Subject: Two-seat driving simulator on a motion platform

Hello,

We equip vehicle institutes and driver-training centres. We need a six-axis motion-platform driving simulator, ten a year, with an open cockpit for a driver on the left and an instructor beside them. This is a premium product, and quality of motion comes first. Our fitters have ordinary workshop tools and must be able to service it on site.

The two riders weigh up to 180 kg together. One axis at a time, we need at least 180 mm forward and back, 170 mm to each side, 140 mm up and down, 10° of roll and pitch and 13° of yaw, each way. Riders must feel road texture up to 80 Hz, with no more than 5 ms delay. The steering wheel should give 9 N m of lasting torque over at least two turns.

The machine stands on a concrete slab, in a space 5.6 m wide and 4.9 m deep. Our control cabin closes one wide side. Its floor is 1.40 m above the slab, and riders must walk out level with it, to within 20 mm. Its wall has two steel posts, 3.79 m apart, that you may screw into. Everything arrives through a gate 2.0 m wide. The whole installation may weigh 2.8 t without riders.

We supply the cabin, its door switch, the control cabinet and the computers. The supply is 400 V three-phase, 9 kW.

If the power fails, the cockpit must stay where it is. Both riders and the operator at the cabin door need a stop button in reach. The machine must not run while anything used for boarding is in its way. Open floor edges need a guard at least 1.0 m high that takes a 500 N push at the top.

Regards

## Design

## What 450 kg on six legs asks

The cockpit is estimated at 260 kg. With 180 kg of riders I design for 450 kg moving. On six legs at 51° to the floor, each carries on average 450 × 9.81 / 6 / sin 51° = 950 N at rest; the rear pair carries more. The worst case is a drive pushing at peak torque near the end of its travel.

Feeling 80 Hz means little moving mass and no backlash between motor and rider. The 1.40 m under the cabin's floor level is free, so the drives go there.

## Keeping motors off the moving parts

| Choice | Alternative | At this brief's limits | Taken |
|---|---|---|---|
| Legs | Telescopic ball screws | 0.46 m/s along the leg is 2,760 rpm at 10 mm lead, with nut friction at every reversal | Fixed 1,600 mm struts on swinging rockers |
| Rocker drive | Motor directly on the pivot | Ten times the torque of a 42 kg motor; scaled by torque, six weigh 2.5 t | 10:1 toothed belt |
| Rocker drive | 10:1 gearbox | One arcminute of play is 0.12 mm at the foot, a knock at each reversal | 10:1 toothed belt |
| Rocker arm | 300 mm | Swings 40° for 140 mm of rise | 400 mm, which swings 30° |
| Strut tubes | Aluminium, 60 × 4 mm | Bend at about 62 Hz, inside the band | Bought carbon-fibre tubes of the same size |
| Deck | Carbon fibre | Lighter, but needs moulds and layup for ten sets a year | Aluminium |

The rockers work over ±36°. Limit sensors follow at 37.5° and buffers at 39°.

## One drive, from motor to foot

- **Load at rest:** 950 N × cos 51° × 0.3625 m lever = 217 N m on the rocker. A balance spring gives 5.5 N/mm × 190 mm × 0.2 m = 209 N m, so on average a motor holds almost nothing when level.
- **Worst pose:** an estimated 590 N m between the buffers. The motor gives 45 N m lasting and 130 N m peak, so the rocker gets 450 and 1,300 N m. The 90 N m brake holds 900 N m.
- **Belt:** AT10, 50 mm wide. Peak pull is 130 / 0.0398 = 3.3 kN. A bearing in a bridge above the capstan keeps this pull from bending the motor shaft. Eccentric idler axles set the tension.
- **Peak strut force:** of the single-axis moves, forward surge is the worst. At its end the lever shortens to 0.217 m and the stretched spring adds 284 N m to the motor's push, so (1,300 + 284) / (0.217 × cos 51°) = 11.6 kN.
- **Pivot:** two 7210 bearings, back to back. The upright part of that force tips the rocker with 11.6 × sin 51° × 0.4 = 3.6 kN m. The level part acts 0.24 m above the bearings' middle and adds 11.6 × cos 51° × 0.24 = 1.8 kN m, at 33° to the first. Together they make 5.2 kN m, about 37 kN per bearing over an effective spread near 140 mm. That is above the usual static rating of about 30 kN. So the drives in your cabinet need a torque limit that follows the pose and keeps each strut's push to 8 kN, which is 37 × 8 / 11.6 = 26 kN per bearing. At the end of surge it leaves a motor (8,000 × 0.217 × cos 51° − 284) / 10 = 81 N m.
- **Broken belt:** the loose rocker brings an estimated 480 J. A polyurethane buffer 80 mm across would take 520 J, a thin margin. So each is 90 mm across, on blocks that stay 80 mm wide, as they stand under 2 mm apart. In the same 28 mm it takes at most 520 × 90² / 80² = 660 J; the rocker's edge, 60 mm high, does not press its whole face, so this must be tested.

## Struts that only push and pull

Each end has a universal joint with sealed needle bearings, and the foot adds a swivel. The tube is 60 × 4 carbon fibre, bought to length. Its buckling load is π² × 100,000 × 277,000 / 1,600² = 107 kN, over nine times the peak. Threaded studs and lock rings set all six to one length.

Sideways the tube is less comfortable. As a plain pinned tube in aluminium it would bend at about 62 Hz, inside the band we want to reproduce. Carbon fibre, with 100 GPa along the tube and 1.6 g/cm³, gives at best 62 × √((100 / 1.6) / (69 / 2.7)) = 97 Hz. A 90 × 4 aluminium tube would come to 95 Hz, but needs larger floor openings and boots. The slim M20 studs and the swivel bend more easily than the tube, so one finished strut must show what is left above 80 Hz.

## A stiff deck for two seats

The deck is 1,850 × 1,675 × 86 mm: a welded frame of 80 mm high box tube between bonded skins. Webs lead each pair of struts into a rim and a rib. Seats are screwed to headed anchors through two ribs, so the pull does not rest on glue alone. Steel tube frames carry the shoulder belts and the passenger's handle, and steady the dash.

A direct-drive motor gives the wheel 10 N m lasting over ±450°. The brake pedal's spring is much stiffer than the throttle's.

## A floor with six struts moving through it

The walking floor has its own steel frame, so footsteps do not load the drives. The struts stay 25 mm clear of their openings, and stretch-fabric boots close the gaps. Fabric carries nobody, so a barrier, 1.0 m high and good for the same 500 N as the railing, must keep walkers off the boots beside the deck; its place has to be worked out against the deck's travel. One part lifts out for the boarding steps, and a sensor must tell the safety controller that it is back. A hatch opens over part of each drive.

The bottom rails of the railing are solid bar, because their screws hold it upright. Boarding steps have treads 200 mm apart. Two knobs fix them to the deck for boarding, or to a rest at the railing. A two-channel sensor there tells the safety controller that they are parked.

## Pieces and processes at ten a year

This volume pays for jigs but hardly for moulds, so shapes come from stock, sheet and bar.

| Family | Material | Process and what it asks |
|---|---|---|
| Base, floor frame, railing | S235 | Sawn and laser-cut, welded; module pads faced after welding |
| Module plates, rockers, bridges | 6061-T6 | Milled from plate; belt teeth cut half way from each side |
| Housings, idlers | 6061-T6 | Turned |
| Shafts, capstans | 42CrMo4 | Turned; capstan hobbed and broached |
| Yokes | 7075-T6 | Milled, bearing seats bored in line |
| Joint crosses | 42CrMo4 | Milled |
| Joint pins | 16MnCr5 | Turned, hardened, ground |
| Deck | 6061-T6 | Frame sawn and welded; skins laser-cut and bonded |
| Cockpit tubes | S235 | Bent or notched, welded in a jig |
| Risers, treads, landing | 5052-H32 | Laser-cut and bent |
| Panels, hatches, boot rings | Plywood | Routed |
| Belly under the deck | ABS | Vacuum-formed |

Motors, belts, balance springs, strut tubes, bearings, seats, wheel, sensors and connectors are bought.

## Wires to a moving deck

The drives' cables stay still and end at a connector panel on the base beside each module. Only two cables run from the floor to the moving deck. They rise from a floor duct to the deck in free loops, gripped by glands at both ends. They carry steering power, and the cockpit's 24 V, CAN and stop channels.

## Building it and getting at it

1. Bolt three base segments together, level and anchor them.
2. Build the drive modules on the bench, set them on the base, then tension the springs.
3. Assemble the floor frame and lay the panels.
4. Fit struts and boots, then lower the deck onto the joints.
5. Put up the railing, close the hatches, lay the duct and park the steps.
6. Fit the tube frames, pedals, dash, seats and wheel.

A motor hangs 100 mm above the slab, so its 80 mm shaft can be lowered out of the capstan and plate. Two M12 threaded rods, 200 mm long, come with the machine: they go through two of the flange's holes into the plate, and their nuts let the motor down. The brake leaves with the motor, so a 12 mm pin, also supplied, first locks the rocker to the module plate while the cockpit stands level. Its red ribbon hangs out of the open hatch, so that nobody forgets it.

## Check against the brief

| Target | Verdict |
|---|---|
| 180 kg of riders | Met on torque: 590 N m at worst against 1,300 peak. The torque limit must be set in your cabinet's drives to spare the pivot bearings near the ends of travel |
| Travel | Met, one axis at a time: surge 210 forward and 260 back, sway ±195, heave 160 up and 180 down (mm); roll and pitch ±11.5°, yaw ±15° |
| 80 Hz, 5 ms | To be tested; the struts' own bending, at best 97 Hz, is the main risk. If a finished strut falls below 80 Hz, its studs or tube must grow. The belts' stretch, and the delay through your computers and drives, are still to be worked out |
| Steering 9 N m, two turns | Met: 10 N m, 2.5 turns, at the left-hand seat |
| 5.6 × 4.9 m | Met: 5.09 × 4.44 m; post soles run 30 mm under the cabin wall |
| Cabin floor 1.40 m ± 20 mm | Met: 1,406 mm |
| Cabin posts 3.79 m apart | Met: a block ties each free railing end to one |
| 2.0 m gate | Met: the deck's shorter side is 1.68 m |
| 2.8 t | To be weighed: budget 2.12 t; the pieces as drawn add up to about 2.42 t. That overruns my budget, and the barrier and higher railing must fit in the 0.38 t left |
| 9 kW | To be tested: six motors at 45 N m and 192 rpm give 5.4 kW, auxiliaries take 0.7 kW, losses come on top. At peak torque and that speed all six would take 15.7 kW, so your cabinet's drives must cap the total |
| Holds without power | Met with all belts whole: 900 against 590 N m. Not met for a rocker whose belt has broken |
| Stop buttons | Met: one between the seats, one beside the cabin door |
| No motion during boarding | Met for the steps once the parking sensor and your door switch are wired to the safety controller in your cabinet; the barrier's loose part still needs its sensor |
| Guard 1.0 m, 500 N | Height met at the railing: 1,050 mm. Not met at the boots until they have their barrier. Two stiles share the push: 250 × 1,020 / 2,090 = 122 MPa, where S235 yields at 235. They may pull on the floor screws with 510 N m / 18 mm = 28 kN. One screw would take this alone, so each end bottom rail has two, like those of the bays, for 14 kN each if they share alike. Under the rails, a steel packing 36 mm across takes the plywood's place at each screw, so that the pull does not crush it. The pull, and the edge beam's 4 mm wall under the packings, are to be tested |
| Service on site, ordinary tools | To be tested: the parts are screwed together, but a 42 kg motor has to be handled between the base beams, on its two lowering rods and with its rocker pinned |
| Ten a year | Suits these processes |
| Cost | Not costed |

These weak spots stay open:

- The worst pose needs more than the motor's lasting 450 N m, so it cannot be held for long without the brake. Your motion software must leave it, or set the brakes, before a motor overheats.
- The brake acts through the belt. A broken belt leaves that rocker to its buffer. A risk assessment must settle before release whether each pivot needs a brake of its own.
- The springs alone do not keep the deck level.
- Each hatch reaches only 7 mm over the edge beam, whose rounded corner leaves 1 mm of flat seat. So a steel ledge welded along the beam adds 20 mm. This must be load-tested.
- The boots stretch by three quarters at the ends of travel, and their life is unproven. They need an endurance test over the full travel, and a fuller cut if they tear.
- Where ISO 14122-3 applies, the railing misses it: it must grow to 1,100 mm and gain a toe plate. You must tell me whether it does.

The model below still lacks the barrier at the boots, with its loose part and sensor, the higher railing with its toe plate, and the motors' lowering rods and locking pin. The barrier and the risk assessment for a broken belt hold up its release, and so does the railing where the standard applies.

design.py (build123d, millimetres) builds the pieces and their assembly, and ends with product, the parts list, where each made piece names the folder of its shop programs. Its other words: bodies: what moves as one, the first standing still; joins: how the copies of a body hold; joints: a tree, each at 0 in the pose drawn; stops: copies that meet at the end of a range; loops: pins that close a linkage; couples: gears, screws, belts and cables; springs: their two ends; order: each copy with the way it comes from, and how far; stands: false if it is held, hung or bolted down; mounted: what a wall, door or bench holds; slings: cloth or cord fast to two bodies; yearly: how many are made in a year; drives: what moves each axis; harnesses: wires and cables with their ends, holds and runs, cut to length. Part 1 of 5:

FILE: design.py
"""Six-axis two-seat driving simulator: six belt-driven rockers under a raised floor move a tube cockpit through six struts."""

import math
from collections import namedtuple
from functools import cache

from build123d import *


UP, DOWN = (0, 0, 1), (0, 0, -1)
STAND = (Align.CENTER, Align.CENTER, Align.MIN)
HANG = (Align.CENTER, Align.CENTER, Align.MAX)
SIDES = (-1, 1)
COARSE = {3: 0.5, 4: 0.7, 5: 0.8, 6: 1, 8: 1.25, 10: 1.5, 12: 1.75, 16: 2, 20: 2.5}  # ISO 261 pitches
LEAD_IN = 0.5  # chamfer on turned edges and seats
PRESS, JOURNAL_PRESS = 0.03, 0.01  # seats for bearings and dowels in aluminium are so much under size, journals (k5) so much over
WELD_GAP = 0.1  # root gap at notched tube ends

Bore = namedtuple("Bore", "kind d at along depth through pitch")  # kind: drill, ream, tap, sink or seat
Stock = namedtuple("Stock", "section length start end holes notches", defaults=((0, 0), (0, 0), (), ()))  # along z; ends as (mitre, bevel)
Flat = namedtuple("Flat", "t outline holes windows", defaults=((), ()))  # on z = 0; corners as (x, y) or (x, y, radius)
Round = namedtuple("Round", "outside inside holes threads fillets", defaults=((), (), (), ()))  # steps as (diameter, from z, to z); male threads as (diameter, pitch, from z, to z); shoulder fillets as (diameter, z, radius)
Bent = namedtuple("Bent", "d wall radius corners")  # a tube in one plane; without a wall, a rod
Channel = namedtuple("Channel", "t radius width height length holes")  # a U of sheet, web on z = 0, along y


def sin(degrees):
    return math.sin(math.radians(degrees))


def cos(degrees):
    return math.cos(math.radians(degrees))


def tan(degrees):
    return math.tan(math.radians(degrees))


def heading(x, y):
    return math.degrees(math.atan2(y, x))


def polar(radius, angle, centre=(0, 0)):
    return (centre[0] + radius * cos(angle), centre[1] + radius * sin(angle))


def circle_of(count, diameter, first=0, centre=(0, 0)):
    return [polar(diameter / 2, first + 360 * k / count, centre) for k in range(count)]


def grid(xs, ys):
    return [(x, y) for x in xs for y in ys]


def both(size):
    return (-size, size)


def oblong(x0, x1, y0, y1, radius=0):
    return [(x0, y0, radius), (x1, y0, radius), (x1, y1, radius), (x0, y1, radius)]


def shrunk(corners, inset):
    """The corners of a counter-clockwise outline, moved so far in."""
    ring, moved = [Vector(*corner[:2]) for corner in corners], []
    for a, b, c, corner in zip(ring[-1:] + ring, ring, ring[1:] + ring, corners):
        first, second = (Vector(UP).cross(run.normalized()) for run in (b - a, c - b))
        moved.append((*tuple(b + (first + second) * (inset / (1 + first.dot(second))))[:2], *(radius - inset for radius in corner[2:])))
    return moved


def holes(kind, d, spots, z, depth, through=True, along=DOWN, pitch=None):
    """Like holes from the level z, or from a plane into the metal behind it."""
    if isinstance(z, Plane):
        return [Bore(kind, d, z.from_local_coords(spot), -z.z_dir, depth, through, pitch or COARSE.get(d)) for spot in spots]
    return [Bore(kind, d, Vector(*spot, z), Vector(along), depth, through, pitch or COARSE.get(d)) for spot in spots]


def box_tube(w, h, wall):
    return {"type": "box", "w": w, "h": h, "wall": wall, "r": 1.5 * wall}


def flat_bar(w, h):
    return {"type": "rect", "w": w, "h": h}


def round_tube(d, wall):
    return {"type": "tube", "d": d, "wall": wall}


def at(spots, z=0, turn=Location()):
    return [Pos(spot[0], spot[1], z) * turn for spot in spots]


def within(*levels):
    """Every place of each level inside every place of the level before."""
    places = [Location()]
    for level in levels:
        places = [outer * inner for outer in places for inner in (level if isinstance(level, list) else [level])]
    return places


def either_side(t):
    """A plate of this thickness, turned over for the left side and as it is for the right."""
    return [Pos(0, 0, t) * Rot(0, 180, 0), Location()]


def facing(origin, z_dir, x_dir):
    return Plane(origin, x_dir=x_dir, z_dir=z_dir).location


def lying(a, b, z):
    """The place of a level bar from a toward b: its x points to the left of the way, its y up."""
    run = Vector(b[0] - a[0], b[1] - a[1], 0).normalized()
    return facing((a[0], a[1], z), run, Vector(UP).cross(run))


def ring_bar(section, before, a, b, after, bores=()):
    """A level bar from a to b, mitred to its neighbours."""
    def half_turn(p, q, r):
        return ((heading(r[0] - q[0], r[1] - q[1]) - heading(q[0] - p[0], q[1] - p[1]) + 180) % 360 - 180) / 2 if p and r else 0
    return Stock(section, math.dist(a, b), (half_turn(before, a, b), 0), (-half_turn(a, b, after), 0), bores)


def point(place, *local):
    return [round(v, 4) for v in (place * Pos(*local)).position]


def way(place, *local):
    return [round(v, 7) for v in (place * Pos(*local)).position - place.position]


FLIP = Rot(180, 0, 0)
THIRDS = [Rot(0, 0, 120 * k) for k in range(3)]  # rear, passenger's side, driver's side; +y points outward


# ---- Skeleton
JOINT_RADIUS, JOINT_HALF_PITCH, JOINT_DROP = 814, 160, 212  # head joints: from the middle, from their pair's middle, under the deck's top
STRUT_LENGTH, STRUT_SLOPE = 1600, 51  # so long that the linkage stays short of over centre with any of the rockers on either buffer
ROCKER_ARM, ARM_ANGLE, ROCKER_SWING = 400, 115, 36  # the arm leans away from its strut, so that its lever shortens as the deck sinks: 590 N m at most between the buffers
SWITCH_AT, BUFFER_AT = ROCKER_SWING + 1.5, ROCKER_SWING + 3  # past the controller's limit come the limit sensor, then the buffer
FOOT_AT = polar(ROCKER_ARM, ARM_ANGLE)
PIVOT_X, PIVOT_Y = JOINT_HALF_PITCH + STRUT_LENGTH * cos(STRUT_SLOPE) + FOOT_AT[0], JOINT_RADIUS + FOOT_AT[1]
DECK_OVER_FLOOR = 760

# ---- Base frame: two hexagons of box section on twelve legs, in three welded segments of 3.4 x 1.0 m with bolted flanges
BASE_BOX, BASE_HALF, BASE_GAUGE, LEG_X, LEG_LENGTH = 120, 1380, 200, 1100, 330  # high enough to lower a motor out of its capstan
BASE_SECTION = box_tube(BASE_BOX, BASE_BOX, 4)
BEAM_YS = (PIVOT_Y - BASE_GAUGE, PIVOT_Y + BASE_GAUGE)
ANCHOR_Y, ANCHOR_STAND, JACK_Y, JACK_LENGTH = 110, 45, -85, 50  # M20 wedge anchors; M16 screws level the frame before it is grouted
BASE_FOOT = Flat(12, oblong(-70, 70, -105, 145, 10), holes("drill", 24, [(0, ANCHOR_Y), (0, 0)], 12, 12) + holes("tap", 16, [(0, JACK_Y)], 12, 12))  # the middle hole vents the leg
BEAM_Z = BASE_FOOT.t + LEG_LENGTH + BASE_BOX / 2


def next_corner(half, apothem):
    """Where the short side that leaves the corner (-half, apothem) of a three-fold hexagon ends."""
    return tuple(point(THIRDS[1], half, apothem, 0)[:2])


SPLICE_BOLTS = grid(both(45), both(82))
BASE_FLANGE = Flat(12, oblong(-80, 80, -102, 102, 10), holes("drill", 17.5, SPLICE_BOLTS, 12, 12), [oblong(-55, 55, -45, 45, 10)])
SPLICES = within(THIRDS, [lying((BASE_HALF, y), polar(1, -30, (BASE_HALF, y)), BEAM_Z) for y in BEAM_YS])  # on the mitre, z toward the next segment
FLANGE_ALONG = BASE_FLANGE.t / cos(30)
BASE_BEAM = Stock(BASE_SECTION, 2 * BASE_HALF - FLANGE_ALONG, (30, 0), (-30, 0), holes("drill", 8, [(0, -BASE_BOX / 2)], BASE_HALF, BASE_SECTION["wall"], along=(0, 1, 0)))
INNER_TIE, OUTER_TIE = (Stock(BASE_SECTION, math.dist((-BASE_HALF, y), next_corner(BASE_HALF, y)) - FLANGE_ALONG, (30, 0), (-30, 0)) for y in BEAM_YS)
CROSS_XS = (-1220, 0, 1220)
CROSS_MEMBER = Stock(box_tube(100, 100, 5), 2 * BASE_GAUGE - BASE_BOX, holes=holes("drill", 8, [(0, -50)], BASE_GAUGE - BASE_BOX / 2, 5, along=(0, 1, 0)))
BASE_LEG = Stock(box_tube(100, 100, 5), LEG_LENGTH)
LEG_PLACES = [Pos(x, y, 0) * Rot(0, 0, turn) for y, turn in zip(BEAM_YS, (180, 0)) for x in both(LEG_X)]
PAD_T, PAD_FROM, PAD_TO, MOUNT_Y, MOUNT_XS, DOWEL_X = 18, -290, 645, 215, (-260, 400, 615), 480  # along the module, from the rocker's pivot; faced and tapped after welding
PAD_TOP = Plane((0, PAD_T / 2, -PAD_FROM), x_dir=UP, z_dir=(0, 1, 0))
MODULE_PAD = Stock(flat_bar(50, PAD_T), PAD_TO - PAD_FROM, holes=holes("tap", 12, grid(MOUNT_XS, [0]), PAD_TOP, PAD_T) + holes("ream", 10, [(DOWEL_X, 0)], PAD_TOP, PAD_T))
MODULE_T = 30
MODULE_Z = BEAM_Z + BASE_BOX / 2 + PAD_T + MODULE_T
HANDS = [side for third in THIRDS for side in SIDES]  # the side of each module on which its rocker's arm lies
MODULES = [third * Pos(side * PIVOT_X, PIVOT_Y, MODULE_Z) * Rot(0, 0, 90 + 90 * side) for third in THIRDS for side in SIDES]  # +x points to the motor
SOCKET_SIZES = {"M23": (25, 30), "M17": (20, 24), "M12": (16, 19)}  # bulkhead couplings: thread in the panel (pitch 1.5), flats of the nut
SOCKET_REACH = 20
PANEL_SOCKETS = {"power": ("M23", 270, -300), "feedback": ("M17", 300, -370), "encoder": ("M12", 170, -240), "limit a": ("M12", 110, -240), "limit b": ("M12", 60, -240)}
PANEL_TOP, PANEL_Y = BEAM_Z - BASE_BOX / 2 - MODULE_Z, 240
EARTH_STUD_AT = (235, -350)
CONNECTOR_PANEL = Flat(3, [(20, -270, 10), (250, -405, 10), (340, -405, 10), (340, PANEL_TOP), (20, PANEL_TOP)],
                       [b for size, x, z in PANEL_SOCKETS.values() for b in holes("drill", SOCKET_SIZES[size][0] + 0.4, [(x, z)], 3, 3)] + holes("drill", 6.6, [EARTH_STUD_AT], 3, 3))
PANELS = [module * Pos(0, -hand * PANEL_Y + CONNECTOR_PANEL.t / 2, 0) * Rot(90, 0, 0) for module, hand in zip(MODULES, HANDS)]

# ---- Drive module: z = 0 is the top of its plate
BELT_PITCH, BELT_WIDTH, BELT_BACK, BELT_LAND = 10, 50, 1.6, 0.9  # AT10; back and land from the pitch line
CAPSTAN_TEETH, RATIO = 25, 10
CAPSTAN_R = CAPSTAN_TEETH * BELT_PITCH / 2 / math.pi
SECTOR_R = RATIO * CAPSTAN_R
HOB_MODULE, TOOTH_ANGLE, TOOTH_SHIFT, TOOTH_BACKLASH = 3, 20, 0.88, 3.3  # AT10 gaps: 2.5 deep, 5.1 wide on the floor, flanks at 50 degrees
RIM_R, RIM_FROM = round(SECTOR_R - BELT_LAND - 0.04, 2), -83
RIM_END = polar(RIM_R, RIM_FROM)
SECTOR_TEETH, GROOVE_MOUTH, GROOVE_FLANK, FLANK_DEPTH = 105, 7.4, 25, 1.8  # AT10 gaps; their floor is round
GROOVE_ANGLES = [(k - SECTOR_TEETH // 2) * 360 / RATIO / CAPSTAN_TEETH for k in range(SECTOR_TEETH)]
ROCKER_Z, ROCKER_T, ROCKER_BOSS_R = 28, 60, 65
BELT_Z, ROCKER_TOP = ROCKER_Z + ROCKER_T / 2, ROCKER_Z + ROCKER_T
YOKE_HEIGHT, WEDGE_HEIGHT = 70, 58  # a joint's middle above its yoke's seat; that seat's middle above the rocker
ARM_TIP = (FOOT_AT[0] - YOKE_HEIGHT * cos(STRUT_SLOPE), FOOT_AT[1])
ARM_EDGE = heading(*ARM_TIP) + 90  # the ways in which the rocker's two straight edges look
FREE_EDGE = RIM_FROM - math.degrees(math.acos(ROCKER_BOSS_R / RIM_R))
CLAMP_ANGLE, CLAMP_R, CLAMP_LENGTH, CLAMP_WALL, CLAMP_HEIGHT = 69, SECTOR_R + BELT_BACK, 80, 12, 90  # it presses eight teeth of the belt's end into the rim, and stays clear of the idler through the buffer's stroke
CLAMP_SCREWS, CLAMP_REACH, BACKING_T = grid(both(24), both(ROCKER_T / 2 + 5)), 34, 12  # the screws pass over and under the rim, into a plate in the window behind it
BELT_CLAMP = Flat(CLAMP_WALL, oblong(*both(CLAMP_LENGTH / 2), *both(CLAMP_HEIGHT / 2)), holes("drill", 9, CLAMP_SCREWS, CLAMP_WALL, CLAMP_WALL + 2))
CLAMP_BACKING = Flat(BACKING_T, oblong(-34, 34, *both(CLAMP_HEIGHT / 2), 5), holes("tap", 8, CLAMP_SCREWS, BACKING_T, BACKING_T))
CLAMPS = [lying(polar(CLAMP_R, angle), polar(2 * CLAMP_R, angle), BELT_Z) for angle in both(CLAMP_ANGLE)]  # on the belt's back, z outward
CLAMP_SEAT = [(*point(CLAMPS[1], x, 0, -CLAMP_REACH)[:2], 14) for x in both(52)]
HUB_SCREWS, HUB_SPIGOT, WEDGE_SCREWS = circle_of(8, 78, 22.5), 40, grid(both(18), both(20))
SPRING_PIN_AT, SPRING_LENGTH, SPRING_Z = (0, 200), 640, ROCKER_TOP + 52
LOCK_AT = (372, 0)  # while a motor is out, a loose 12 mm pin locks its level rocker to the module's plate here
ROCKER_WINDOWS = [[(x, side * y, r) for x, y, r in window] for side in SIDES for window in ([(95, 12, 14), (365, 12, 14), (345, 125, 60), (290, 215, 14)], [(62, 50, 14), (262, 252, 14), *CLAMP_SEAT, (28, 90, 14)])
                  ] + [[(0, 245, 14), (20, 364, 14), (-125, 335, 14), (-65, 245, 14)]]
ROCKER_HOLES = (holes("seat", HUB_SPIGOT, [(0, 0)], ROCKER_T / 2, ROCKER_T) + holes("drill", 13, [SPRING_PIN_AT, LOCK_AT], ROCKER_T / 2, ROCKER_T) + holes("ream", 10 - PRESS, [ARM_TIP], ROCKER_T / 2, ROCKER_T)
                + holes("drill", 11, HUB_SCREWS + [(ARM_TIP[0] + x, ARM_TIP[1] + y) for x, y in WEDGE_SCREWS], ROCKER_T / 2, ROCKER_T))
ROCKERS = [module * Pos(0, 0, BELT_Z) * Rot(90 - 90 * hand, 0, 0) for module, hand in zip(MODULES, HANDS)]  # turned over for the other hand

PIVOT_BEARING, PIVOT_BEARING_ZS, PIVOT_CORNER, PIVOT_FILLET = (50, 90, 20), (-8, -88), 1.1, 1  # 7210, back to back; the corner of its bore clears the fillet at the shaft's shoulder
HOUSING_D, HOUSING_TOP, HOUSING_BOTTOM, CAP_T = 115, 12, -106, 8
HOUSING_SCREWS, CAP_SCREWS, ENCODER_SCREWS = circle_of(6, 138), circle_of(4, 103, 45), circle_of(2, 70, 90)
PIVOT_HOUSING = Round([(HOUSING_D - 0.06, HOUSING_BOTTOM, 0), (158, 0, HOUSING_TOP)], [(PIVOT_BEARING[1] - PRESS, HOUSING_BOTTOM, -68), (81, -68, -8), (PIVOT_BEARING[1] - PRESS, -8, HOUSING_TOP)],
                      holes("drill", 11, HOUSING_SCREWS, HOUSING_TOP, HOUSING_TOP) + holes("tap", 5, CAP_SCREWS, HOUSING_BOTTOM, 11, False, UP))
PIVOT_SHAFT = Round([(12, -135, -103), (50, -103, -89), (47.5, -89, -85), (50, -85, -68), (49.6, -68, -9), (50 + JOURNAL_PRESS, -9, 12), (60, 12, 14), (98, 14, ROCKER_Z), (HUB_SPIGOT - 0.04, ROCKER_Z, ROCKER_Z + 14)],
                    holes=holes("tap", 10, HUB_SCREWS, ROCKER_Z, 14), threads=[(50, 1.5, -103, -89)], fillets=[(50 + JOURNAL_PRESS, HOUSING_TOP, PIVOT_FILLET)])
PIVOT_NUT = (50, 70, 14)
ENCODER_Z, ENCODER_D, ENCODER_LENGTH, ENCODER_SOCKET = HOUSING_BOTTOM - CAP_T, 58, 46, (42, 0, -32)
PIVOT_CAP = Round([(HOUSING_D - 1, ENCODER_Z, HOUSING_BOTTOM), (89.9, HOUSING_BOTTOM, HOUSING_BOTTOM + 2)], [(16, ENCODER_Z, HOUSING_BOTTOM + 2)],
                  holes("drill", 5.5, CAP_SCREWS, ENCODER_Z, CAP_T, along=UP) + holes("tap", 4, ENCODER_SCREWS, ENCODER_Z, CAP_T + 2, along=UP))

MOTOR_X, MOTOR_TURN, MOTOR_D, MOTOR_LENGTH, MOTOR_FLANGE, MOTOR_FLANGE_T = 540, 15, 184, 380, 190, 16
MOTOR_SPIGOT, MOTOR_SCREWS, MOTOR_SHAFT_D, MOTOR_SHAFT_LENGTH = 180, circle_of(4, 215, MOTOR_TURN), 32, 80  # IEC flange FF215
MOTOR_KEY, MOTOR_KEY_FLOOR, MOTOR_KEY_Z, KEYWAY_TO = (10, 8, 56), 11, 16, 19.3  # DIN 6885
MOTOR_SOCKETS = {"power": (25, -270), "feedback": (20, -340)}  # diameter, place under the flange
ROTOR_D, ROTOR_FROM, ROTOR_TO = 120, -250, -40
MOTOR_PLACE = Pos(MOTOR_X, 0, -MODULE_T)
BRIDGE_Z, BRIDGE_T, SUPPORT_BEARING, CAPSTAN_FLOOR = 92, 20, (50, 80, 16), 52  # 6010
TEETH_FROM, TEETH_TO = BELT_Z - 27, BELT_Z + 27
CAPSTAN = Round([(58, -MODULE_T + 6, TEETH_FROM), (round(2 * (CAPSTAN_R - BELT_LAND) - 0.05, 1), TEETH_FROM, TEETH_TO), (57, TEETH_TO, BRIDGE_Z + 2), (50 + JOURNAL_PRESS, BRIDGE_Z + 2, BRIDGE_Z + 19)],
                [(MOTOR_SHAFT_D, -MODULE_T + 6, CAPSTAN_FLOOR), (40, CAPSTAN_FLOOR, BRIDGE_Z + 19)])
CAPSTAN_WASHER_T = 10
CAPSTAN_WASHER = Round([(39, 0, CAPSTAN_WASHER_T)], [(13, 0, CAPSTAN_WASHER_T)])  # its screw, class 12.9 at 140 N m, clamps the capstan to the shaft's degreased shoulder
IDLER_D, IDLER_Y, IDLER_HALF, IDLER_BEARING, ECCENTRIC = 120, 80, 29, (25, 47, 12), 3  # the least diameter for the back of an AT10; 6005
IDLER_R = IDLER_D / 2 + BELT_BACK
IDLER_SPOTS = grid([math.sqrt((SECTOR_R + IDLER_R) ** 2 - IDLER_Y ** 2)], both(IDLER_Y))
IDLER_FROM, IDLER_TO = BELT_Z - IDLER_HALF, BELT_Z + IDLER_HALF
IDLER = Round([(IDLER_D + 4, IDLER_FROM, IDLER_FROM + 3), (IDLER_D, IDLER_FROM + 3, IDLER_TO - 3), (IDLER_D + 4, IDLER_TO - 3, IDLER_TO)],
              [(IDLER_BEARING[1] - PRESS, IDLER_FROM, IDLER_FROM + 12), (42, IDLER_FROM + 12, IDLER_TO - 12), (IDLER_BEARING[1] - PRESS, IDLER_TO - 12, IDLER_TO)])
CIRCLIP_Z, AXLE_D = IDLER_TO + 0.1, IDLER_BEARING[0] - 0.01  # a push fit (g6) in the inner rings, whose load stands still
IDLER_AXLE = Round([(39, 0, IDLER_FROM - 3), (31, IDLER_FROM - 3, IDLER_FROM), (AXLE_D, IDLER_FROM, CIRCLIP_Z), (23.9, CIRCLIP_Z, CIRCLIP_Z + 1.3), (AXLE_D, CIRCLIP_Z + 1.3, BRIDGE_Z)],  # DIN 471 groove
                   holes=holes("drill", 13, [(0, ECCENTRIC)], BRIDGE_Z, BRIDGE_Z) + holes("drill", 6, [(0, -19.5)], 13, 10, False, (0, 1, 0)))  # a tommy bar turns it to tighten the belt
AXLE_PLACES = [Pos(x, y, 0) * Rot(0, 0, 180 * (y > 0)) for x, y in IDLER_SPOTS]
PIER_X, PIER_T, PIER_HALF, PIER_SCREWS, PIER_DOWELS = MOTOR_X + 80, 40, 100, both(60), both(85)  # the bridge is centred by its bearing and then dowelled, so it stays put while the belt is tightened
PIER = Stock(flat_bar(PIER_T, 2 * PIER_HALF), BRIDGE_Z, holes=holes("drill", 13, grid([0], PIER_SCREWS), BRIDGE_Z, BRIDGE_Z)
             + holes("ream", 10, grid([0], PIER_DOWELS), BRIDGE_Z, 13, False) + holes("ream", 10, grid([0], PIER_DOWELS), 0, 13, False, UP))
BRIDGE_SCREWS, BRIDGE_DOWELS = [tuple(point(axle, 0, ECCENTRIC, 0)[:2]) for axle in AXLE_PLACES] + grid([PIER_X], PIER_SCREWS), grid([PIER_X], PIER_DOWELS)
BRIDGE = Flat(BRIDGE_T, oblong(MOTOR_X - 110, PIER_X + PIER_T / 2, *both(PIER_HALF), 12), holes("seat", SUPPORT_BEARING[1], [(MOTOR_X, 0)], BRIDGE_T, BRIDGE_T)  # H7: the outer ring floats, as the motor locates the shaft
              + holes("drill", 13, BRIDGE_SCREWS, BRIDGE_T, BRIDGE_T) + holes("ream", 10 - PRESS, BRIDGE_DOWELS, BRIDGE_T, BRIDGE_T))

BUFFER_D, BUFFER_LENGTH, BUFFER_STUD, BUFFER_REACHES = 90, 80, 12, (235, 200)  # each catches a rocker whose belt has failed
SENSOR_REACH, STOP_T, STOP_WIDTH, STOP_HEIGHT, STOP_SCREWS = 100, 40, 80, 100, grid([0], both(25))  # screws of class 12.9
STOP_BLOCK = Stock(flat_bar(STOP_T, STOP_WIDTH), STOP_HEIGHT, holes=holes("drill", 13, STOP_SCREWS, STOP_HEIGHT, STOP_HEIGHT) + holes("tap", BUFFER_STUD, [(-STOP_T / 2, 0)], BELT_Z, 22, False, (1, 0, 0)))
SENSOR_TIP, SENSOR_LENGTH = ROCKER_Z - 2, 70  # it switches when half covered; its thread sets the gap


def beside_edges(hand, swing, off, reaches):
    """Places beside the rocker's two straight edges when it has swung so far; +x points away from the edge."""
    return [Rot(0, 0, hand * (edge + end * swing)) * Pos(ROCKER_BOSS_R + off, -hand * end * reach, 0) for edge, end, reach in zip((FREE_EDGE, ARM_EDGE), SIDES, reaches)]


def handed(places):
    """places(hand) in each of the six modules."""
    return [module * place for module, hand in zip(MODULES, HANDS) for place in places(hand)]


def stop_places(hand):
    return beside_edges(hand, BUFFER_AT, BUFFER_LENGTH + STOP_T / 2, BUFFER_REACHES)


def sensor_places(hand):
    return beside_edges(hand, SWITCH_AT, 0, (SENSOR_REACH, SENSOR_REACH))


SPRING_WIRE, SPRING_D, ROD_END, SPRING_PLUG = 8, 64, (12.03, 32, 16), 34  # free length 450, 5.5 N/mm: it carries 210 N m of the cockpit's weight
PIN_HEIGHT = SPRING_Z - ROD_END[2] / 2 - ROCKER_TOP
SPRING_PIN = Round([(39, 0, PIN_HEIGHT - 5), (22, PIN_HEIGHT - 5, PIN_HEIGHT)], holes=holes("tap", 12, [(0, 0)], PIN_HEIGHT, PIN_HEIGHT))
SPRING_POST_T, POST_GAP, POST_SCREWS, TENSION_LENGTH = 50, 20, grid([8], both(16)), 160  # the screw lets the spring off by 78; on the nearer buffer it is stretched by 66
SPRING_POST = Stock(flat_bar(SPRING_POST_T, 60), SPRING_Z + 20, holes=holes("tap", 12, POST_SCREWS, 0, 28, False, UP) + holes("drill", 13, [(SPRING_POST_T / 2, 0)], SPRING_Z, SPRING_POST_T, along=(-1, 0, 0)))
SPRINGS = handed(lambda hand: [Pos(SPRING_PIN_AT[0], hand * SPRING_PIN_AT[1], 0) * lying((0, 0), (1, 0), SPRING_Z)])


def post_places(hand):
    return [Pos(SPRING_PIN_AT[0] + SPRING_LENGTH + POST_GAP + SPRING_POST_T / 2, hand * SPRING_PIN_AT[1], 0)]


MOUNT_SCREWS = grid(MOUNT_XS, both(MOUNT_Y))
MODULE_PLATE = Flat(MODULE_T, oblong(-295, 720, -245, 245, 25),  # drilled for both hands
                    holes("seat", HOUSING_D, [(0, 0)], MODULE_T, MODULE_T) + holes("seat", MOTOR_SPIGOT, [(MOTOR_X, 0)], 0, 5, False, UP) + holes("drill", 90, [(MOTOR_X, 0)], MODULE_T, MODULE_T)
                    + holes("drill", 13.5, [LOCK_AT] + MOUNT_SCREWS + [point(p, *s, 0)[:2] for hand in SIDES for p in post_places(hand) for s in POST_SCREWS], MODULE_T, MODULE_T)
                    + holes("ream", 10 - PRESS, grid([DOWEL_X], both(MOUNT_Y)) + BRIDGE_DOWELS, MODULE_T, MODULE_T) + holes("tap", 10, HOUSING_SCREWS, MODULE_T, MODULE_T)
                    + holes("tap", 12, BRIDGE_SCREWS + [(MOTOR_X + x, y) for x, y in MOTOR_SCREWS] + [point(p, *s, 0)[:2] for hand in SIDES for p in stop_places(hand) for s in STOP_SCREWS], MODULE_T, MODULE_T)
                    + holes("tap", 12, [point(p, 0, 0, 0)[:2] for hand in SIDES for p in sensor_places(hand)], MODULE_T, MODULE_T, pitch=1),
                    [oblong(115, 395, 20, 175, 25), oblong(115, 395, -175, -20, 25)])

# ---- Struts and their universal joints; a joint's middle is the origin of its yokes and cross
YOKE_GAP, YOKE_WIDTH, EAR_R, YOKE_BASE, YOKE_BASE_T, YOKE_SCREWS = 64, 100, 24, 83, 16, grid(both(33), both(38))
FORK_FLOOR, FORK_TOP, STUD_D, STUD_PITCH = 48, 72, 20, 1.5
NEEDLE_BEARING, NEEDLE_FROM = (20, 26, 16), YOKE_GAP / 2 + 1  # HK2016-2RS
NEEDLE_SEAT = NEEDLE_BEARING[1] - PRESS
FIXED_YOKE_HOLES = (holes("seat", NEEDLE_SEAT, [(0, YOKE_WIDTH / 2)], 0, YOKE_WIDTH / 2, along=(0, -1, 0)) + holes("seat", NEEDLE_SEAT, [(0, -YOKE_WIDTH / 2)], 0, YOKE_WIDTH / 2, along=(0, 1, 0))
                    + holes("drill", 9, YOKE_SCREWS, -YOKE_HEIGHT, YOKE_BASE_T, along=UP) + holes("ream", 10 - PRESS, [(0, 0)], -YOKE_HEIGHT, YOKE_BASE_T, along=UP))
STRUT_YOKE_HOLES = (holes("seat", NEEDLE_SEAT, [(YOKE_WIDTH / 2, 0)], 0, YOKE_WIDTH / 2, along=(-1, 0, 0)) + holes("seat", NEEDLE_SEAT, [(-YOKE_WIDTH / 2, 0)], 0, YOKE_WIDTH / 2, along=(1, 0, 0))
                    + holes("tap", STUD_D, [(0, 0)], FORK_TOP, FORK_TOP - FORK_FLOOR, pitch=STUD_PITCH))
YOKE_FLOOR, YOKE_SOLE = YOKE_BASE_T - YOKE_HEIGHT, oblong(*both(YOKE_BASE / 2), *both(YOKE_WIDTH / 2), 8)
FIXED_YOKE_SIDE = [(-EAR_R, YOKE_FLOOR), (EAR_R, YOKE_FLOOR), (EAR_R, EAR_R, EAR_R), (-EAR_R, EAR_R, EAR_R)]
STRUT_YOKE_SIDE = [(-EAR_R, -EAR_R, EAR_R), (EAR_R, -EAR_R, EAR_R), (EAR_R, FORK_TOP), (-EAR_R, FORK_TOP)]
STRUT_YOKE_FRONT = [(-YOKE_WIDTH / 2, -EAR_R - 1), (-YOKE_GAP / 2, -EAR_R - 1), (-YOKE_GAP / 2, FORK_FLOOR, 14), (YOKE_GAP / 2, FORK_FLOOR, 14), (YOKE_GAP / 2, -EAR_R - 1),
                    (YOKE_WIDTH / 2, -EAR_R - 1), (YOKE_WIDTH / 2, FORK_TOP, 30), (-YOKE_WIDTH / 2, FORK_TOP, 30)]
THRUST_WASHER, END_PLAY, CROSS_T, PIN_PILOT = (20.2, 35, 1.5), 0.24, 34, 6
CROSS_HALF = (YOKE_GAP - END_PLAY) / 2 - THRUST_WASHER[2]
CROSS_ARMS = [Rot(0, 0, turn) * Rot(0, 90, 0) for turn in (0, 180, 90, 270)]  # z points out along each arm: two for the strut's yoke, two for the fixed one
CROSS_OUTLINE = [tuple(point(Rot(0, 0, turn), CROSS_HALF, y, 0)[:2]) for turn in (0, 90, 180, 270) for y in both(CROSS_T / 2)]
CROSS_HOLES = [b for arm in CROSS_ARMS for b in holes("seat", 20, [(0, 0)], Plane(arm).offset(CROSS_HALF), PIN_PILOT, False) + holes("tap", 12, [(0, 0)], Plane(arm).offset(CROSS_HALF - PIN_PILOT), 17.5, False)]
PIN_SEAT, PIN_HEAD, PIN_FLATS = CROSS_HALF - PIN_PILOT, YOKE_WIDTH / 2 + 0.5, 27
JOINT_PIN = Round([(12, PIN_SEAT - 15, PIN_SEAT - 3), (9.5, PIN_SEAT - 3, PIN_SEAT), (19.99, PIN_SEAT, PIN_HEAD), (31, PIN_HEAD, PIN_HEAD + 7)], threads=[(12, 1.75, PIN_SEAT - 15, PIN_SEAT - 3)])
SEAT_TILT = 90 - STRUT_SLOPE
WEDGE_SEAT = Plane(Pos(0, 0, WEDGE_HEIGHT) * Rot(0, SEAT_TILT, 0))


def yoke_seat(plane):
    return holes("tap", 8, YOKE_SCREWS, plane, 17, False) + holes("ream", 10, [(0, 0)], plane, 13, False)


WEDGE = Stock(flat_bar(90, YOKE_WIDTH), WEDGE_HEIGHT, end=(-SEAT_TILT, 0),
              holes=yoke_seat(WEDGE_SEAT) + holes("tap", 10, WEDGE_SCREWS, 0, 23, False, UP) + holes("ream", 10, [(0, 0)], 0, 13, False, UP))
WEDGES = handed(lambda hand: [Pos(ARM_TIP[0], hand * ARM_TIP[1], ROCKER_TOP)])
FEET = [wedge * WEDGE_SEAT.location * Pos(0, 0, YOKE_HEIGHT) for wedge in WEDGES]  # z runs up the strut
HEAD = Pos(0, 0, STRUT_LENGTH) * FLIP
JOINTS = within(FEET, [Location(), HEAD])
DECK_Z = (FEET[0] * HEAD).position.Z + JOINT_DROP
FLOOR_Z = round(DECK_Z - DECK_OVER_FLOOR)
SWIVEL_BEARING, SWIVEL_Z, SWIVEL_TOP, SWIVEL_D, SWIVEL_SCREWS, SWIVEL_NUT = (20, 47, 14), 96, 166, 69, circle_of(4, 58, 45), (20, 32, 8)  # two 7204
SWIVEL_END = SWIVEL_Z + 2 * SWIVEL_BEARING[2]
SWIVEL_SPINDLE = Round([(STUD_D, FORK_TOP - 22, FORK_TOP - 3), (17.5, FORK_TOP - 3, FORK_TOP), (34, FORK_TOP, SWIVEL_Z - 10), (27, SWIVEL_Z - 10, SWIVEL_Z), (20, SWIVEL_Z, SWIVEL_END - 2), (18.4, SWIVEL_END - 2, SWIVEL_END + 0.5), (20, SWIVEL_END + 0.5, SWIVEL_END + 10)],
                       holes=holes("drill", 6, [(17, 0)], FORK_TOP + 7, 34, along=(-1, 0, 0)), threads=[(STUD_D, STUD_PITCH, FORK_TOP - 22, FORK_TOP - 3), (20, 1, SWIVEL_END + 0.5, SWIVEL_END + 10)])
SWIVEL_HOUSING = Round([(SWIVEL_D, SWIVEL_Z - 2, SWIVEL_TOP)], [(47, SWIVEL_Z - 2, SWIVEL_END), (40, SWIVEL_END, SWIVEL_END + 14), (0, SWIVEL_END + 14, SWIVEL_TOP)],
                       holes("tap", STUD_D, [(0, 0)], SWIVEL_TOP, SWIVEL_TOP - SWIVEL_END - 14, pitch=STUD_PITCH) + holes("tap", 5, SWIVEL_SCREWS, SWIVEL_Z - 2, 13, False, UP))
SWIVEL_COVER = Round([(SWIVEL_D, SWIVEL_Z - 8, SWIVEL_Z - 2.2), (46.9, SWIVEL_Z - 2.2, SWIVEL_Z)], [(28, SWIVEL_Z - 8, SWIVEL_Z - 1.5), (40, SWIVEL_Z - 1.5, SWIVEL_Z)], holes("drill", 5.5, SWIVEL_SCREWS, SWIVEL_Z - 8, 5.8, along=UP))
TUBE_D, TUBE_WALL, INSERT_COLLAR = 60, 4, 18
STRUT_ENDS = [Pos(0, 0, SWIVEL_TOP), HEAD * Pos(0, 0, FORK_TOP)]
LOCK_RING = Round([(64, 0, 10)], holes=holes("tap", STUD_D, [(0, 0)], 10, 10, pitch=STUD_PITCH) + [b for side in SIDES for b in holes("drill", 5, [(32 * side, 0)], 5, 8, False, (-side, 0, 0))])
STRUT_INSERT = Round([(STUD_D, -22, 9), (17.5, 9, 12), (TUBE_D, 12, INSERT_COLLAR), (TUBE_D - 2 * TUBE_WALL - 0.3, INSERT_COLLAR, 70)], [(0, -22, 26), (44, 26, 70)], threads=[(STUD_D, STUD_PITCH, -22, 9)])
STRUT_TUBE = Stock(round_tube(TUBE_D, TUBE_WALL), STRUT_LENGTH - SWIVEL_TOP - FORK_TOP - 2 * INSERT_COLLAR)

# ---- Raised floor: a triangle with its corners cut off, on a frame of its own: nine flat weldments, screwed together on ledges
LONG_SIDE, SHORT_SIDE, FLOOR_BOX, FLOOR_T, SEAM, CENTRE_PANEL_R = 1750, 2595, 60, 21, 1500, 330  # from the middle to the edge beams; to the seam of the corner panels
LONG_HALF, SHORT_HALF = (SHORT_SIDE - LONG_SIDE / 2) / cos(30), (LONG_SIDE - SHORT_SIDE / 2) / cos(30)
CORNERS = within(THIRDS, Rot(0, 0, 60))  # +y points to a short side
FLOOR = Pos(0, 0, FLOOR_Z)
JOIST_Z, JOIST_FROM, SEAM_SCREW = FLOOR_Z - FLOOR_T - FLOOR_BOX / 2, 60, 15
EDGE_SECTION, JOIST_SECTION = box_tube(FLOOR_BOX, FLOOR_BOX, 4), box_tube(FLOOR_BOX, FLOOR_BOX, 3)
RAIL_HEIGHT, RAIL_T, RAIL_WING, RAIL_SCREW_IN, RAIL_BOLT_Z = 1050, 20, 250, 70, 940
RAIL_BAY, RAIL_SECTION = (LONG_HALF - RAIL_WING) / 2, box_tube(40, RAIL_T, 2)
RAIL_BAR = flat_bar(RAIL_SECTION["w"], RAIL_T)  # bottom rails are solid, as their screws hold the railing upright
RAIL_SCREWS = (RAIL_SCREW_IN, RAIL_BAY - RAIL_SCREW_IN)
END_SCREWS = (RAIL_SCREW_IN, SHORT_HALF - 150)  # the second one's keeper stays clear of the corner ledge
RAIL_PACKING, PACKING_HOLE = Stock({"type": "round", "d": 36}, FLOOR_T, holes=holes("drill", 12, [(0, 0)], FLOOR_T, FLOOR_T)), 36.2  # in the plywood at each railing screw
RAIL_SCREW_XS = [k * RAIL_BAY + s for k in range(2) for s in RAIL_SCREWS] + [2 * RAIL_BAY + RAIL_SCREW_IN]  # from the middle of a long side
RIVET_NUT, FRAME_NUT = (6, 9, 15), (8, 11, 17)  # flush in the joists; without their bulge
HATCH_Y, HATCH_SCREWS, LEDGE_SCREW, LEDGE_T = 1200, (1260, 1660), 85, 8  # a hatch lies over each drive; a ledge's screw stands so far from the joint's middle
CENTRE_SCREW, SHORT_JOIST_SCREWS, LONG_JOIST_SCREWS, CORNER_SCREWS = 220, (420, 1050), (420, 1400), [(0, 2450), *grid(both(1000), [SEAM + SEAM_SCREW])]


def along_top(kind, d, spots, section, depth, pitch=None):
    """Holes in the top of a level bar, as (along it, across it)."""
    return holes(kind, d, spots, Plane((0, section["h"] / 2, 0), x_dir=UP, z_dir=(0, 1, 0)), depth, pitch=pitch)


def under_ledge(*alongs):
    return [b for z in alongs for b in holes("drill", FRAME_NUT[1], [(0, -FLOOR_BOX / 2)], z, EDGE_SECTION["wall"], along=(0, 1, 0))]


def to_seam(y, short=0):
    """How far a line along a long side runs, until it is so much short of the corner panel's seam."""
    return (SEAM - short - y / 2) / cos(30)


MIDDLE_SCREW, HATCH_SCREW_X, EDGE_SCREW_XS = 140, 900, both(400)
LONG_EDGE = Stock(EDGE_SECTION, 2 * LONG_HALF, (30, 0), (-30, 0), along_top("drill", 12, grid([LONG_HALF + side * x for side in SIDES for x in RAIL_SCREW_XS], [0]), EDGE_SECTION, FLOOR_BOX)
                  + along_top("drill", RIVET_NUT[1], grid([LONG_HALF + x for x in EDGE_SCREW_XS], [0]), EDGE_SECTION, EDGE_SECTION["wall"]))
SHORT_EDGE = Stock(EDGE_SECTION, 2 * SHORT_HALF, (30, 0), (-30, 0),
                   along_top("drill", 12, grid([SHORT_HALF + side * s for side in SIDES for s in END_SCREWS], [0]), EDGE_SECTION, FLOOR_BOX) + under_ledge(LEDGE_SCREW, 2 * SHORT_HALF - LEDGE_SCREW))
SHORT_JOIST = Stock(JOIST_SECTION, LONG_SIDE - FLOOR_BOX / 2 - JOIST_FROM, holes=under_ledge(MIDDLE_SCREW - JOIST_FROM, LONG_SIDE - LEDGE_SCREW - JOIST_FROM)
                    + along_top("drill", RIVET_NUT[1], grid([y - JOIST_FROM for y in SHORT_JOIST_SCREWS + HATCH_SCREWS], both(SEAM_SCREW)), JOIST_SECTION, 3))
LONG_JOIST = Stock(JOIST_SECTION, SHORT_SIDE - FLOOR_BOX / 2 - JOIST_FROM, holes=under_ledge(MIDDLE_SCREW - JOIST_FROM)
                   + along_top("drill", RIVET_NUT[1], grid([y - JOIST_FROM for y in LONG_JOIST_SCREWS], both(SEAM_SCREW)) + grid([CENTRE_SCREW - JOIST_FROM, CORNER_SCREWS[0][1] - JOIST_FROM], [0]), JOIST_SECTION, 3))
CROSS_REACH = (LONG_SIDE - SEAM / 2) / cos(30)
CROSS_JOIST = Stock(JOIST_SECTION, CROSS_REACH - FLOOR_BOX / 2 / cos(30) - FLOOR_BOX / 2, end=(-30, 0),  # drilled on both sides, to serve both hands
                    holes=[b for d, x, reach in ((RIVET_NUT[1], SEAM_SCREW, CORNER_SCREWS[2][0]), (FRAME_NUT[1], 0, LEDGE_SCREW), (FRAME_NUT[1], 0, CROSS_REACH - LEDGE_SCREW))
                           for side in SIDES for b in holes("drill", d, [(x, side * FLOOR_BOX / 2)], reach - FLOOR_BOX / 2, 3, along=(0, -side, 0))])
TRIMMER = Stock(JOIST_SECTION, to_seam(HATCH_Y, FLOOR_BOX / 2) - FLOOR_BOX / 2, end=(-30, 0),
                holes=[b for side in SIDES for b in holes("drill", RIVET_NUT[1], grid(both(SEAM_SCREW), [side * FLOOR_BOX / 2]), HATCH_SCREW_X - FLOOR_BOX / 2, 3, along=(0, -side, 0))])
JOISTS = {"Short joist": within(THIRDS, lying((0, JOIST_FROM), (0, LONG_SIDE), JOIST_Z)), "Long joist": within(CORNERS, lying((0, JOIST_FROM), (0, SHORT_SIDE), JOIST_Z)),
          **{name: within(turns, [lying((side * FLOOR_BOX / 2, y), (side * y, y), JOIST_Z) * Rot(0, 0, 90 - 90 * side) for side in SIDES]) for name, turns, y in (("Cross joist", CORNERS, SEAM), ("Trimmer", THIRDS, HATCH_Y))},
          "Long edge beam": within(THIRDS, lying((LONG_HALF, LONG_SIDE), (0, LONG_SIDE), JOIST_Z)), "Short edge beam": within(CORNERS, lying((SHORT_HALF, SHORT_SIDE), (0, SHORT_SIDE), JOIST_Z))}
LEDGE_LEVEL = Pos(0, 0, JOIST_Z - FLOOR_BOX / 2 - LEDGE_T)
HATCH_LEDGE = Stock(flat_bar(20, 12), 650)  # along the long edge beam's inner face, flush with its top: the hatches' seat
HATCH_LEDGES = within(THIRDS, [lying((side * 35, LONG_SIDE - FLOOR_BOX / 2 - 10), (side * LONG_SIDE, LONG_SIDE - FLOOR_BOX / 2 - 10), FLOOR_Z - FLOOR_T - 6) for side in SIDES])
HUB_PLATE = Flat(LEDGE_T, [(*corner, 10) for corner in circle_of(6, 360, 30)], holes("drill", 10, circle_of(6, 2 * MIDDLE_SCREW, 30), LEDGE_T, LEDGE_T))
JOIST_LEDGE = Flat(LEDGE_T, oblong(-20, 20, -LEDGE_SCREW - 20, 12, 5), holes("drill", 10, [(0, -LEDGE_SCREW)], LEDGE_T, LEDGE_T))
CROSS_LEDGE = Flat(LEDGE_T, oblong(*both(LEDGE_SCREW + 20), -20, 20, 5), holes("drill", 10, grid(both(LEDGE_SCREW), [0]), LEDGE_T, LEDGE_T))
CORNER_LEDGE = Flat(LEDGE_T, [(-100, 18, 5), (-100, -25, 5), (35, -105, 5), (70, -85, 5), (10, 18, 10)], holes("drill", 10, [polar(LEDGE_SCREW, -60)], LEDGE_T, LEDGE_T))
JOIST_LEDGES = within(THIRDS, LEDGE_LEVEL, [Pos(side * to_seam(LONG_SIDE), LONG_SIDE, 0) * Rot(0, 0, 30 * side) for side in (-1, 0, 1)])
CROSS_LEDGES = within(CORNERS, LEDGE_LEVEL, Pos(0, SEAM, 0))
CORNER_LEDGES = within(THIRDS, LEDGE_LEVEL, either_side(LEDGE_T), Pos(LONG_HALF, LONG_SIDE, 0))
LEDGE_SCREWS = within(LEDGE_LEVEL, at([point(place, *b.at) for ledge, places in ((HUB_PLATE, [LEDGE_LEVEL]), (JOIST_LEDGE, JOIST_LEDGES), (CROSS_LEDGE, CROSS_LEDGES), (CORNER_LEDGE, CORNER_LEDGES))
                                       for place in places for b in ledge.holes], 0, FLIP))
FLOOR_SOLE = Flat(8, oblong(-60, 60, -60, 60, 8), holes("drill", 14, [(0, 0)], 8, 8))
FLOOR_POST = Stock(JOIST_SECTION, JOIST_Z - FLOOR_BOX / 2 - FLOOR_SOLE.t)
FLOOR_POSTS = within(THIRDS, at(grid((-2 * RAIL_BAY, -560, 560, 2 * RAIL_BAY), [LONG_SIDE]))) + within(CORNERS, Pos(0, 450, 0))
DUCT_FROM, DUCT_BOX, DUCT_WALL, DUCT_GLANDS, DUCT_SCREWS, DUCT_STRAP_YS = 250, 100, 4, grid([90], both(22)), grid(both(70), [0]), (520, 1140)
PANEL_GAP, PANEL_OVER = 1, FLOOR_BOX / 2  # each side of a seam; past the edge beam's middle

BOOT_AT = (JOINT_HALF_PITCH + (DECK_Z - JOINT_DROP - FLOOR_Z) / tan(STRUT_SLOPE), JOINT_RADIUS)  # where a strut crosses the floor
BOOT_OPENING = [(-425, -595, 40), (315, -150, 220), (375, 320, 170), (-250, 290, 220), (-410, 120, 200)]  # about that place; the strut stays 25 clear with any of the rockers on either buffer
BOOT_RING_W, BOOT_RING_H, BOOT_T, BOOT_PAN, COLLAR_Z = 20, 21, 1.2, 6, 170
BOOT_ROWS = [(3, 255, 0, 0), (22, 190, 9, 0), (36, 125, 8, 2), (62, 82, 6, 14), (92, 54, 4, 28), (122, 39, 2, SEAT_TILT), (145, TUBE_D / 2 + 0.5, 0, SEAT_TILT), (COLLAR_Z + 25, TUBE_D / 2 + 0.5, 0, SEAT_TILT)]  # height, radius, depth of the folds, tilt
BOOT_FLAP = Flat(12, oblong(145, 285, -52, 52, 4))
BOOT_FLAPS = within(FLOOR, THIRDS, [Rot(0, 0, heading(side * BOOT_AT[0], BOOT_AT[1])) for side in SIDES])


def in_corner(x, y):
    """A place in the frame of the right-hand corner, seen from the long side beside it."""
    return tuple(point(Rot(0, 0, -60), x, y, 0)[:2])


def across_floor(y):
    return (LONG_SIDE + PANEL_OVER - y / 2) / cos(30)


def sided(hand, corners):
    return [(hand * x, *rest) for x, *rest in corners]


def boot_panel(hand):
    inner, outer, edge = CENTRE_PANEL_R + 2 * PANEL_GAP, SEAM - PANEL_GAP, HATCH_Y - PANEL_GAP
    outline = [(PANEL_GAP, inner), in_corner(-PANEL_GAP, inner), in_corner(-PANEL_GAP, outer), (to_seam(edge, PANEL_GAP), edge), (PANEL_GAP, edge)]
    screws = grid([SEAM_SCREW], SHORT_JOIST_SCREWS) + [in_corner(-SEAM_SCREW, y) for y in LONG_JOIST_SCREWS] + [(HATCH_SCREW_X, HATCH_Y - SEAM_SCREW)]
    return Flat(FLOOR_T, sided(hand, outline), holes("sink", 6.6, sided(hand, screws), FLOOR_T, FLOOR_T) + holes("drill", 3.5, sided(hand, grid([DUCT_SCREWS[1][0]], DUCT_STRAP_YS)), FLOOR_T, FLOOR_T),
                [sided(hand, [(BOOT_AT[0] + x, BOOT_AT[1] + y, radius) for x, y, radius in BOOT_OPENING])])


def hatch(hand):
    inner, outer = HATCH_Y + PANEL_GAP, RAIL_INSIDE - 2 * PANEL_GAP
    outline = [(PANEL_GAP, inner), (to_seam(inner, PANEL_GAP), inner), (to_seam(outer, PANEL_GAP), outer), (PANEL_GAP, outer)]
    screws = grid([SEAM_SCREW], HATCH_SCREWS) + [(HATCH_SCREW_X, HATCH_Y + SEAM_SCREW)]
    return Flat(FLOOR_T, sided(hand, outline), holes("sink", 6.6, sided(hand, screws), FLOOR_T, FLOOR_T) + holes("drill", 12, sided(hand, [(HATCH_SCREW_X - 60, HATCH_SCREWS[0])]), FLOOR_T, FLOOR_T))  # a hook lifts it by the plain hole


RAIL_INSIDE = LONG_SIDE - RAIL_SECTION["w"] / 2 - PANEL_GAP
EDGE_BOARD = Flat(FLOOR_T, [(side * to_seam(y, PANEL_GAP), y) for side, y in ((1, RAIL_INSIDE), (1, LONG_SIDE + PANEL_OVER), (-1, LONG_SIDE + PANEL_OVER), (-1, RAIL_INSIDE))],  # it stays under the railing
                  holes("drill", PACKING_HOLE, grid(both(RAIL_SCREW_XS[0]), [LONG_SIDE]), FLOOR_T, FLOOR_T) + holes("sink", 6.6, grid(EDGE_SCREW_XS, [LONG_SIDE]), FLOOR_T, FLOOR_T))
LEFT_BOOT_PANEL, RIGHT_BOOT_PANEL = (boot_panel(hand) for hand in SIDES)
LEFT_HATCH, RIGHT_HATCH = (hatch(hand) for hand in SIDES)
CORNER_PANEL = Flat(FLOOR_T, [(side * across_floor(y), y) for side, y in ((1, SEAM + PANEL_GAP), (1, SHORT_SIDE + PANEL_OVER), (-1, SHORT_SIDE + PANEL_OVER), (-1, SEAM + PANEL_GAP))],
                    holes("sink", 6.6, CORNER_SCREWS, FLOOR_T, FLOOR_T)
                    + holes("drill", PACKING_HOLE, grid([side * x for side in SIDES for x in END_SCREWS], [SHORT_SIDE]) + [point(Rot(0, 0, 60 * side), side * x, LONG_SIDE, 0)[:2] for side in SIDES for x in RAIL_SCREW_XS[1:]], FLOOR_T, FLOOR_T))
CENTRE_PANEL = Flat(FLOOR_T, circle_of(6, 2 * CENTRE_PANEL_R, 30), holes("sink", 6.6, circle_of(3, 2 * CENTRE_SCREW, 30), FLOOR_T, FLOOR_T))
PANEL_LEVEL = Pos(0, 0, FLOOR_Z - FLOOR_T)
PANEL_SCREWS, HATCH_SCREW_PLACES = ([place * PANEL_LEVEL * Pos(b.at) for panel, places in panels for place in places for b in panel.holes if b.kind == "sink"] for panels in (
    ((LEFT_BOOT_PANEL, THIRDS), (RIGHT_BOOT_PANEL, THIRDS), (EDGE_BOARD, THIRDS), (CORNER_PANEL, CORNERS), (CENTRE_PANEL, [Location()])), ((LEFT_HATCH, THIRDS), (RIGHT_HATCH, THIRDS))))
FLOOR_SCREWS = PANEL_SCREWS + HATCH_SCREW_PLACES
RAIL_PACKINGS = [place * PANEL_LEVEL * Pos(b.at.X, b.at.Y, 0) for panel, places in ((CORNER_PANEL, CORNERS), (EDGE_BOARD, THIRDS)) for place in places for b in panel.holes if b.kind == "drill"]  # on the cabin's side they only fill the holes
BOOT_RING = Flat(BOOT_RING_H, shrunk(BOOT_OPENING, -BOOT_RING_W), windows=[BOOT_OPENING])

DUCT_SECTION = box_tube(DUCT_BOX, DUCT_BOX, DUCT_WALL)
CABLE_DUCT = Stock(DUCT_SECTION, LONG_SIDE - 40 - DUCT_FROM, holes=along_top("tap", 20, DUCT_GLANDS, DUCT_SECTION, DUCT_WALL, 1.5))  # EN 60423 gland thread
DUCT_STRAP = Flat(3, oblong(-85, 85, -20, 20, 5), holes("drill", 5.5, DUCT_SCREWS, 3, 3))
DUCT_STRAPS = at(grid([0], DUCT_STRAP_YS), FLOOR_Z)
DUCT = lying((0, DUCT_FROM), (0, LONG_SIDE), FLOOR_Z + DUCT_STRAP.t + DUCT_BOX / 2)
DUCT_SOCKETS = {"M23": (-22, 0), "M12": (22, 0)}
DUCT_NOSE = Flat(3, oblong(*both(DUCT_BOX / 2 - 1), *both(DUCT_BOX / 2 - 1), 5))
DUCT_END_HALF, DUCT_END_SCREWS = 74, grid(both(66), both(22))
DUCT_END = Flat(3, oblong(*both(DUCT_END_HALF), *both(DUCT_BOX / 2 - 1), 5),  # it is screwed on after its plugs are in
                [b for size, spot in DUCT_SOCKETS.items() for b in holes("drill", SOCKET_SIZES[size][0] + 0.4, [spot], 3, 3)] + holes("drill", 6, DUCT_END_SCREWS, 3, 3))
DUCT_LUG = Flat(6, oblong(DUCT_BOX / 2, DUCT_END_HALF, -35, 35), holes("tap", 5, DUCT_END_SCREWS[2:], 6, 6))

DUCT_END_PLACE = DUCT * Pos(0, 0, CABLE_DUCT.length)
LOWER_GLANDS = [DUCT * Pos(x, DUCT_BOX / 2, z) * Rot(-90, 0, 0) for z, x in DUCT_GLANDS]
GLAND_HEIGHT, UMBILICAL_D = 26, 8.5

# ---- Railing: welded bays, bolted to each other and to the floor's edge beams
STILE = Stock(RAIL_SECTION, RAIL_HEIGHT - 2 * RAIL_T, holes=along_top("drill", 11, [(RAIL_BOLT_Z - RAIL_T, 0)], RAIL_SECTION, RAIL_T))
TOP_RAIL = Stock(RAIL_SECTION, RAIL_BAY)
END_TOP_RAIL, WING_TOP_RAIL = (Stock(RAIL_SECTION, length, end=(-30, 0)) for length in (SHORT_HALF, RAIL_WING))
